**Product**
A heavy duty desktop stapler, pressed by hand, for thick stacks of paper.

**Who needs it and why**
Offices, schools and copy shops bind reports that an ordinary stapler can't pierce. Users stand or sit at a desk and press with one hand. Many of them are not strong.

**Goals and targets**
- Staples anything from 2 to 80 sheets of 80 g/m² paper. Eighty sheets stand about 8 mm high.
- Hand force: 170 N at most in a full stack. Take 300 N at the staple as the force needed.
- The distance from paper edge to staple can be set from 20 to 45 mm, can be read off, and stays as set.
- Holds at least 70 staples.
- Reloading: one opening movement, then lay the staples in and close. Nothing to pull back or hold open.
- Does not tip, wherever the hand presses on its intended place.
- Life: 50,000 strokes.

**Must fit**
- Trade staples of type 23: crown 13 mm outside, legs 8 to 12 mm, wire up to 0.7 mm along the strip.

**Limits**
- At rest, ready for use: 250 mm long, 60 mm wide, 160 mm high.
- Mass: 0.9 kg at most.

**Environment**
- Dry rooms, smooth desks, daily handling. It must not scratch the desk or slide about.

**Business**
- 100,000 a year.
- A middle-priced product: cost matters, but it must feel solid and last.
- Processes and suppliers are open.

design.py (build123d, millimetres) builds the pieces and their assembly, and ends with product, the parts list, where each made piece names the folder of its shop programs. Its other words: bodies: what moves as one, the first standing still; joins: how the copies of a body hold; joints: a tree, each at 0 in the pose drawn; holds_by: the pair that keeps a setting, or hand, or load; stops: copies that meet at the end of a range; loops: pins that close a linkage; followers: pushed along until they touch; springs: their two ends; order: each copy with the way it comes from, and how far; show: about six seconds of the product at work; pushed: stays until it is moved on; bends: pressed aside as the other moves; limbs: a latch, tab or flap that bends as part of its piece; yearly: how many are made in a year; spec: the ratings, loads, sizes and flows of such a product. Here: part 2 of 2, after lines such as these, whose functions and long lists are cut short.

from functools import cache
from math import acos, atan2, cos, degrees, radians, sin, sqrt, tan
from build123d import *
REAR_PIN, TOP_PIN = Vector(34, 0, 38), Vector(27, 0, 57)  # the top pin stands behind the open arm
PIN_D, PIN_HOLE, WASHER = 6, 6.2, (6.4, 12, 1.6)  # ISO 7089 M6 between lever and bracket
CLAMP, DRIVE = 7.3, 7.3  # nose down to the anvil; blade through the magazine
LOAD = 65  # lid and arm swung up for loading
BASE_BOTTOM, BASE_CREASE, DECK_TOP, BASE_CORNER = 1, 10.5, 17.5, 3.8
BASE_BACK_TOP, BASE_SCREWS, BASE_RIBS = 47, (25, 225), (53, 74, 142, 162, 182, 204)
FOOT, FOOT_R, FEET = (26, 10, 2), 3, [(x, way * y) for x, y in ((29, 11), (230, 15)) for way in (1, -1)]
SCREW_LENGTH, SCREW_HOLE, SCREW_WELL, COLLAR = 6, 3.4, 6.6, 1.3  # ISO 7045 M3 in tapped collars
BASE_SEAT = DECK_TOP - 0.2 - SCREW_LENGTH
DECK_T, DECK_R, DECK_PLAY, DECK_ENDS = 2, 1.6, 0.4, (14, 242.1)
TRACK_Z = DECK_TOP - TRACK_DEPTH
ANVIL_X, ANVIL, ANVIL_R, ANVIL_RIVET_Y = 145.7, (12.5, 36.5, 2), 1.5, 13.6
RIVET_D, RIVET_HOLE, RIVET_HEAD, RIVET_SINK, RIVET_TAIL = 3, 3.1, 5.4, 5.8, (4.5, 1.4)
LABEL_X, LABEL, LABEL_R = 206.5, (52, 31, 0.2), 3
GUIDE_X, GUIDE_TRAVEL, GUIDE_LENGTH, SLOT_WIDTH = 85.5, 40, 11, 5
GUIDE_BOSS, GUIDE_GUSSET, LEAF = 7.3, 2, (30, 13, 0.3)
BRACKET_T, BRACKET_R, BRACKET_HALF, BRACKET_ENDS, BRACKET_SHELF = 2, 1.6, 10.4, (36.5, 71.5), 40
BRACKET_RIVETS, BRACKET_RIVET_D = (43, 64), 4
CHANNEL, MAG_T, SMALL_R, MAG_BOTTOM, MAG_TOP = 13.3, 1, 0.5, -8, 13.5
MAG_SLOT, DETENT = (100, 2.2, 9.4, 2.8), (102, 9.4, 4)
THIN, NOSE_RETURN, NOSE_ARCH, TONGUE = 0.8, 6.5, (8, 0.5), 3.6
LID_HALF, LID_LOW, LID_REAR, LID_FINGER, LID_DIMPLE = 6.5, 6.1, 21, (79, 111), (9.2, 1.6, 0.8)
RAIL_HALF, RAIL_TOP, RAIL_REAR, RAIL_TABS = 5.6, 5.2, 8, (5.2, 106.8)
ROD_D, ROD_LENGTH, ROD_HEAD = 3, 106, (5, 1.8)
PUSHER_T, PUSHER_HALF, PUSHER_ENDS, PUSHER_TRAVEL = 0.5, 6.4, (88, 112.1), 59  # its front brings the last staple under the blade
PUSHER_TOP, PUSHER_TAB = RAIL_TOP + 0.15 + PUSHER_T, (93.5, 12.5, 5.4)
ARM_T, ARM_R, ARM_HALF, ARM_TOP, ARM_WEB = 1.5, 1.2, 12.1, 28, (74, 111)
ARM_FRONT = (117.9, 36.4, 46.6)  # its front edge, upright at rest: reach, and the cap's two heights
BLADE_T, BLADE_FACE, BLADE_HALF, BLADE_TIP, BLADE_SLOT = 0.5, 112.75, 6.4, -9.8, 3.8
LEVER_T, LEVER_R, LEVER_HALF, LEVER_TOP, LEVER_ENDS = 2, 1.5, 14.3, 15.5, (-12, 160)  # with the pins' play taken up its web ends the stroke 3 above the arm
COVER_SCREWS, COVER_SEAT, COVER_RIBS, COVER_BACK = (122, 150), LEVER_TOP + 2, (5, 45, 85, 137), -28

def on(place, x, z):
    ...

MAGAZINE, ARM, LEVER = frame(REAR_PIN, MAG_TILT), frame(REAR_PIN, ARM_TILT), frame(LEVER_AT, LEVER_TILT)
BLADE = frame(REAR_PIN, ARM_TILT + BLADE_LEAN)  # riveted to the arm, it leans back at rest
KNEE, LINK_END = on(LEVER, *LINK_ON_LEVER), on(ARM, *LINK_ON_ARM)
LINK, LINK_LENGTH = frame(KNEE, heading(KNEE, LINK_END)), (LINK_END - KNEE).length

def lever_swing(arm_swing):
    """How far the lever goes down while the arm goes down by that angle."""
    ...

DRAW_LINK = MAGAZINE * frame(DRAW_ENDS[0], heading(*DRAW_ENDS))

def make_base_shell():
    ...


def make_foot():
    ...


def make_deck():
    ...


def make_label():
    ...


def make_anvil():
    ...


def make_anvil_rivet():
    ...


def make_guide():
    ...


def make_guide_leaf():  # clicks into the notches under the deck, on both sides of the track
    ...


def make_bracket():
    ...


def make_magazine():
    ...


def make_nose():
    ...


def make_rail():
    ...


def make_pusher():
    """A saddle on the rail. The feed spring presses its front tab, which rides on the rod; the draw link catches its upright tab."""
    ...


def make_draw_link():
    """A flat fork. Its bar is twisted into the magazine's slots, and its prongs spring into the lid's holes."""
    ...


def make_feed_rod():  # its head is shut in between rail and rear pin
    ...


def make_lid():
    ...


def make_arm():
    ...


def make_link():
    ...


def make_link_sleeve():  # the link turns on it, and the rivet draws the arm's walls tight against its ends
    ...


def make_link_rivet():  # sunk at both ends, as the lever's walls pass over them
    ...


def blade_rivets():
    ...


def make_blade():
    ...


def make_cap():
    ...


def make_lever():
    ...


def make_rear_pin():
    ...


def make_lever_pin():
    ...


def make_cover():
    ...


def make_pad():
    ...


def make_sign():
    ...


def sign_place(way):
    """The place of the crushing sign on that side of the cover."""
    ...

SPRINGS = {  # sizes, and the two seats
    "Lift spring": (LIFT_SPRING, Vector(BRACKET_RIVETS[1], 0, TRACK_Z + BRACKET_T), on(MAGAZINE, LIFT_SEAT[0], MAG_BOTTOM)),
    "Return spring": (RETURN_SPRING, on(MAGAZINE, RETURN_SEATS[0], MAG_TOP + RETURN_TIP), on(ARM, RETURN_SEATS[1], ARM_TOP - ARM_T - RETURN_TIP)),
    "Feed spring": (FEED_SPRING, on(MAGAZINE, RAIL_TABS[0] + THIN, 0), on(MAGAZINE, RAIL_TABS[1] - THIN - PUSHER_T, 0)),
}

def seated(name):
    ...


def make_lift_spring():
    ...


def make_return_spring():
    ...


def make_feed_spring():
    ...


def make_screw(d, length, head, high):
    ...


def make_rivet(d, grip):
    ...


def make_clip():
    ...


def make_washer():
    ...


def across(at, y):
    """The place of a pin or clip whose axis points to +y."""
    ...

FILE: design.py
if __name__ == "__main__":
    screw, clip, lever_pin, foot, anvil_rivet = make_screw(3, SCREW_LENGTH, 5.6, 2.4), make_clip(), make_lever_pin(), make_foot(), make_anvil_rivet()
    bracket_rivet, blade_rivet = make_rivet(BRACKET_RIVET_D, DECK_T + BRACKET_T), make_rivet(RIVET_D, ARM_T + BLADE_T)
    assembly = Compound(children=[
        Location() * make_deck(),  # Deck-1
        Location() * make_base_shell(),  # Base shell-1
        *[Pos(x, y, 0) * foot for x, y in FEET],  # Foot
        *[Pos(x, 0, BASE_SEAT) * Rot(180, 0, 0) * screw for x in BASE_SCREWS],  # Base screw
        Pos(LABEL_X, 0, DECK_TOP) * make_label(),  # Label-1
        Pos(ANVIL_X, 0, DECK_TOP) * make_anvil(),  # Anvil-1
        *[Pos(ANVIL_X, y, DECK_TOP - DECK_T) * anvil_rivet for y in (-ANVIL_RIVET_Y, ANVIL_RIVET_Y)],  # Anvil rivet
        Location() * make_bracket(),  # Bracket-1
        *[Pos(x, 0, TRACK_Z + BRACKET_T) * bracket_rivet for x in BRACKET_RIVETS],  # Bracket rivet
        Pos(GUIDE_X, 0, TRACK_Z) * make_guide(),  # Paper guide-1
        Pos(GUIDE_X, 0, TRACK_Z - GUIDE_BOSS) * Rot(0, 0, 90) * make_guide_leaf(),  # Guide leaf spring-1
        Pos(GUIDE_X, 0, TRACK_Z - GUIDE_BOSS - LEAF[2]) * Rot(180, 0, 0) * make_screw(2.2, 6.5, 4.2, 1.8),  # Guide screw-1
        MAGAZINE * make_magazine(),  # Magazine-1
        MAGAZINE * make_nose(),  # Nose-1
        MAGAZINE * make_rail(),  # Rail-1
        MAGAZINE * make_pusher(),  # Pusher-1
        MAGAZINE * Pos(RAIL_TABS[0] - ROD_HEAD[1], 0, 0) * Rot(0, 90, 0) * make_feed_rod(),  # Feed rod-1
        seated("Feed spring") * make_feed_spring(),  # Feed spring-1
        seated("Lift spring") * make_lift_spring(),  # Lift spring-1
        seated("Return spring") * make_return_spring(),  # Return spring-1
        DRAW_LINK * make_draw_link(),  # Draw link-1
        MAGAZINE * make_lid(),  # Lid-1
        ARM * make_arm(),  # Driver arm-1
        BLADE * make_blade(),  # Driver blade-1
        *[BLADE * place * blade_rivet for place in blade_rivets()],  # Blade rivet
        Pos(REAR_PIN + Vector(ARM_FRONT[0], 0, ARM_FRONT[1])) * make_cap(),  # Nose cap-1
        across(REAR_PIN, -ARM_HALF) * make_rear_pin(),  # Rear pin-1
        *[across(at, -LEVER_HALF) * lever_pin for at in (TOP_PIN, KNEE)],  # Lever pin
        *[across(at, half + 0.42) * clip for at, half in ((REAR_PIN, ARM_HALF), (TOP_PIN, LEVER_HALF), (KNEE, LEVER_HALF))],  # Clip
        *[across(TOP_PIN, way * (BRACKET_HALF + LEVER_HALF - LEVER_T) / 2 - WASHER[2] / 2) * make_washer() for way in (-1, 1)],  # Washer
        LINK * make_link(),  # Link-1
        across(LINK_END, 0) * make_link_sleeve(),  # Link sleeve-1
        across(LINK_END, 0) * make_link_rivet(),  # Link rivet-1
        LEVER * make_lever(),  # Lever-1
        LEVER * make_cover(),  # Cover-1
        *[LEVER * Pos(x, 0, COVER_SEAT) * screw for x in COVER_SCREWS],  # Cover screw
        LEVER * make_pad(),  # Palm pad-1
        *[sign_place(way) * make_sign() for way in (1, -1)],  # Crushing sign
    ])

CHARCOAL, PURPLE, GREY = "#47484c plastic", "#5f42c4 plastic", "#7b858f paint"
STEEL, WIRE, HEADED = "steel DC01", "spring steel", "cold-heading steel C10C"
STRONG = "structural steel S355"
MADE = {
    "Deck": (STRONG, GREY), "Base shell": ("ABS", CHARCOAL), "Foot": ("rubber", "black rubber"), "Label": ("PET", "white plastic"),
    "Anvil": ("case-hardening steel 16MnCr5", "chrome"), "Anvil rivet": (HEADED, "nickel"), "Bracket": (STRONG, GREY),
    "Paper guide": ("ABS", PURPLE), "Guide leaf spring": ("stainless spring steel 301", "stainless steel"),
    "Magazine": (STEEL, "chrome"), "Nose": (STEEL, "chrome"), "Rail": (STEEL, "chrome"), "Pusher": (STEEL, "nickel"), "Feed rod": (HEADED, "zinc steel"),
    "Feed spring": (WIRE, "steel"), "Lift spring": (WIRE, "steel"), "Return spring": (WIRE, "steel"), "Lid": ("stainless steel 304", "stainless steel"),
    "Driver arm": (STRONG, "#5a636d paint"), "Driver blade": (WIRE, "nickel"), "Nose cap": ("ABS", PURPLE), "Rear pin": (HEADED, "zinc steel"),
    "Lever pin": (HEADED, "zinc steel"), "Link": (STRONG, "zinc steel"), "Link rivet": (HEADED, "zinc steel"), "Lever": (STEEL, GREY),
    "Draw link": ("stainless spring steel 301", "stainless steel"), "Cover": ("ABS", CHARCOAL), "Palm pad": ("TPE", CHARCOAL), "Crushing sign": ("PET", "#f2c200 plastic"), "Link sleeve": (HEADED, "zinc steel"),
}
TRAITS = {name: {"set": True} for name in ("Anvil rivet", "Link rivet")} | {name: {"flexible": True} for name in ("Guide leaf spring", "Driver blade", "Draw link")}
BOUGHT = {"Base screw": "ISO7045 M3x6", "Cover screw": "ISO7045 M3x6",  # both with a polyamide locking patch
          "Guide screw": "TAPPING 2.2x6.5", "Clip": "DIN6799 5", "Washer": "ISO7089 M6", "Bracket rivet": "RIVET 4x4", "Blade rivet": "RIVET 3x2"}
OPEN, CLAMPED, PRESS = (round(lever_swing(swing), 2) for swing in (-LOAD, CLAMP, CLAMP + DRIVE))
Y, ALONG, ABOVE, BELOW = [0, 1, 0], MAGAZINE.x_axis.direction, [0, 0, 1], [0, 0, -1]
MAG_UP, LEVER_UP, BLADE_AHEAD = MAGAZINE.z_axis.direction, LEVER.z_axis.direction, BLADE.x_axis.direction


def put(copies, way, travel):
    return {"put": copies.split(", "), "from": way, "travel": travel}


product = {
    "name": "Heavy duty desktop stapler",
    "yearly": 100000,
    "pieces": {name: {"folder": name.lower().replace(" ", "_"), "material": material, "finish": finish} | TRAITS.get(name, {}) for name, (material, finish) in MADE.items()}
    | {name: {"bought": part} for name, part in BOUGHT.items()},
    "bodies": {
        "frame": ["Deck-1"],
        "guide": ["Paper guide-1", "Guide leaf spring-1", "Guide screw-1"],
        "magazine": ["Magazine-1", "Nose-1", "Rail-1", "Feed rod-1", "Feed spring-1"],
        "pusher": ["Pusher-1"],
        "lid": ["Lid-1", "Return spring-1"],
        "arm": ["Driver arm-1", "Driver blade-1", "Blade rivet-1", "Blade rivet-2", "Nose cap-1", "Link sleeve-1", "Link rivet-1"],
        "lever": ["Lever-1", "Cover-1", "Palm pad-1", "Cover screw-1", "Cover screw-2", "Lever pin-2", "Clip-3", "Crushing sign-1", "Crushing sign-2"],
        "link": ["Link-1"],
        "draw link": ["Draw link-1"],
    },
    "joins": [
        ["Label-1", "Deck-1", "glue"], *[[f"Foot-{n}", "Base shell-1", "glue"] for n in range(1, len(FEET) + 1)],
        ["Anvil rivet-1", "Deck-1", "stake"], ["Anvil rivet-2", "Deck-1", "stake"], ["Link rivet-1", "Driver arm-1", "stake"],
        ["Nose-1", "Magazine-1", "weld"], ["Rail-1", "Magazine-1", "weld"],  # spot welds
        ["Nose cap-1", "Driver arm-1", "snap"], ["Palm pad-1", "Cover-1", "press"],
        ["Crushing sign-1", "Cover-1", "glue"], ["Crushing sign-2", "Cover-1", "glue"],
    ],
    "joints": [  # the pins and the draw link's ears are greased at assembly
        {"name": "press", "type": "hinge", "on": "frame", "moves": "lever", "at": TOP_PIN, "axis": Y, "range": [OPEN, PRESS]},
        {"name": "knee", "type": "hinge", "on": "lever", "moves": "link", "at": KNEE, "axis": Y},
        {"name": "swing", "type": "hinge", "on": "frame", "moves": "arm", "at": REAR_PIN, "axis": Y, "range": [-LOAD, CLAMP + DRIVE]},
        {"name": "clamp", "type": "hinge", "on": "frame", "moves": "magazine", "at": REAR_PIN, "axis": Y, "range": [0, CLAMP]},  # without paper; a stack ends it sooner
        {"name": "drive", "type": "hinge", "on": "arm", "moves": "lid", "at": REAR_PIN, "axis": [0, -1, 0], "range": [0, DRIVE]},
        {"name": "draw", "type": "hinge", "on": "lid", "moves": "draw link", "at": DRAW_LINK.position, "axis": Y},
        {"name": "feed", "type": "slide", "on": "magazine", "moves": "pusher", "at": on(MAGAZINE, PUSHER_TAB[0], RAIL_TOP), "axis": ALONG, "range": [-PUSHER_TRAVEL, 0]},
        {"name": "margin", "type": "slide", "on": "frame", "moves": "guide", "at": [GUIDE_X, 0, TRACK_Z], "axis": [1, 0, 0], "range": [0, GUIDE_TRAVEL], "holds_by": ["Guide leaf spring-1", "Deck-1"]},
    ],
    "limbs": [{"name": "finger", "of": "Lid-1", "box": [[LID_FINGER[0] + 1, -LID_HALF - 1, LID_LOW - 1], [LID_FINGER[1] + 1, 1 - LID_HALF, MAG_TOP - 1.5]],
               "at": (MAGAZINE * Pos(LID_FINGER[0] + 1, THIN / 2 - LID_HALF, DETENT[1])).position, "axis": MAG_UP, "range": [0, 1.9]}],
    "loops": [{"between": ["link", "arm"], "at": LINK_END, "axis": Y}],
    "followers": [
        {"joint": "clamp", "between": ["Nose-1", "Lid-1"], "toward": -1},
        {"joint": "drive", "between": ["Lid-1", "Nose-1"], "toward": -1},
        {"joint": "finger", "between": ["finger", "Magazine-1"], "toward": -1},
        {"joint": "draw", "between": ["Draw link-1", "Magazine-1"], "pushed": True},
        {"joint": "feed", "between": ["Pusher-1", "Draw link-1"], "toward": 1},
    ],
    "bends": [["Driver blade-1", "Nose-1"], ["Guide leaf spring-1", "Deck-1"]],

    "stops": [
        {"joint": "clamp", "at": 0, "between": ["Magazine-1", "Deck-1"]}, {"joint": "clamp", "at": CLAMP, "between": ["Nose-1", "Anvil-1"]},
        {"joint": "drive", "at": 0, "between": ["Driver blade-1", "Lid-1"]}, {"joint": "drive", "at": DRIVE, "between": ["Driver arm-1", "Lid-1"]},
        {"joint": "press", "at": OPEN, "between": ["Driver arm-1", "Washer-1"]}, {"joint": "press", "at": PRESS, "between": ["Driver arm-1", "Nose-1"]},
        {"joint": "feed", "at": 0, "between": ["Pusher-1", "Rail-1"]}, {"joint": "feed", "at": -PUSHER_TRAVEL, "between": ["Pusher-1", "Rail-1"]},
        {"joint": "margin", "at": 0, "between": ["Paper guide-1", "Deck-1"]}, {"joint": "margin", "at": GUIDE_TRAVEL, "between": ["Paper guide-1", "Deck-1"]},
    ],
    "springs": [{"copy": name + "-1", "from": [first, SPRINGS[name][1]], "to": [second, SPRINGS[name][2]]}
                for name, first, second in (("Lift spring", "frame", "magazine"), ("Return spring", "lid", "arm"), ("Feed spring", "magazine", "pusher"))],
    "order": [
        put("Deck-1", ABOVE, 20), put("Anvil-1", ABOVE, 20), put("Anvil rivet-1, Anvil rivet-2", ABOVE, 20),
        put("Bracket-1", ABOVE, 20), put("Bracket rivet-1, Bracket rivet-2", ABOVE, 70),
        put("Paper guide-1", ABOVE, 20), put("Guide leaf spring-1", BELOW, 20), put("Guide screw-1", BELOW, 20), put("Lift spring-1", ABOVE, 70),
        {"group": "magazine", "steps": [
            put("Magazine-1", ABOVE, 20), put("Nose-1", ALONG, 20), put("Rail-1", MAG_UP, 30), put("Pusher-1", MAG_UP, 30),
            put("Feed spring-1", MAG_UP, 30),  # squeezed, and let go under the pusher's back
            put("Feed rod-1", -ALONG, 130), put("Draw link-1", MAG_UP, 20)]},
        put("@magazine", ABOVE, 70),
        {"group": "toggle", "steps": [put("Link-1", ABOVE, 20), put("Link sleeve-1", [0, -1, 0], 30)]},
        {"group": "arm", "steps": [
            put("Driver arm-1", ABOVE, 20), put("@toggle", MAG_UP, 30), put("Link rivet-1", [0, -1, 0], 40),
            put("Driver blade-1", -BLADE.z_axis.direction, 50), put("Blade rivet-1, Blade rivet-2", BLADE_AHEAD, 20), put("Nose cap-1", [1, 0, 0], 20),
            put("Return spring-1", -MAG_UP, 30), {"put": ["Lid-1"], "path": [-4 * ALONG, -40 * MAG_UP]}]},
        put("@arm", MAG_UP, 70), put("Rear pin-1", [0, -1, 0], 40), put("Clip-1", [-1, 0, 0], 20),
        put("Lever-1", LEVER_UP, 40), put("Washer-1, Washer-2", [-1, 0, 0], 20), put("Lever pin-1, Lever pin-2", [0, -1, 0], 40), put("Clip-2, Clip-3", ABOVE, 20),
        put("Base shell-1", BELOW, 60), put("Base screw-1, Base screw-2", BELOW, 25), put("Foot-1, Foot-2, Foot-3, Foot-4", BELOW, 10), put("Label-1", ABOVE, 10),
        put("Cover-1", LEVER_UP, 90), put("Cover screw-1, Cover screw-2", LEVER_UP, 25), put("Crushing sign-1", Y, 10), put("Crushing sign-2", [0, -1, 0], 10), put("Palm pad-1", LEVER_UP, 15),
    ],
    "spec": {
        "size": [248, 52, 141], "grams": 790,
        "work": [{"drive": "press", "by": "arm", "out": "drive", "travel": DRIVE, "newtons": round(300 * BLADE_FACE)}],  # 300 N at the blade
        "loads": [{"joint": "press", "newtons": 150}, {"on": "Palm pad-1", "newtons": 150, "way": BELOW}, {"on": "Anvil-1", "newtons": 300, "way": BELOW}],
    },

    "show": [
        {"move": {"margin": 25}, "seconds": 0.8}, {"move": {"press": PRESS}, "seconds": 1.3},
        {"move": {"press": CLAMPED, "clamp": CLAMP}, "seconds": 0.4}, {"move": {"press": 0}, "seconds": 0.4},
        {"move": {"press": OPEN}, "seconds": 1.6}, {"move": {"press": 0, "margin": 0}, "seconds": 1.5},
    ],
}
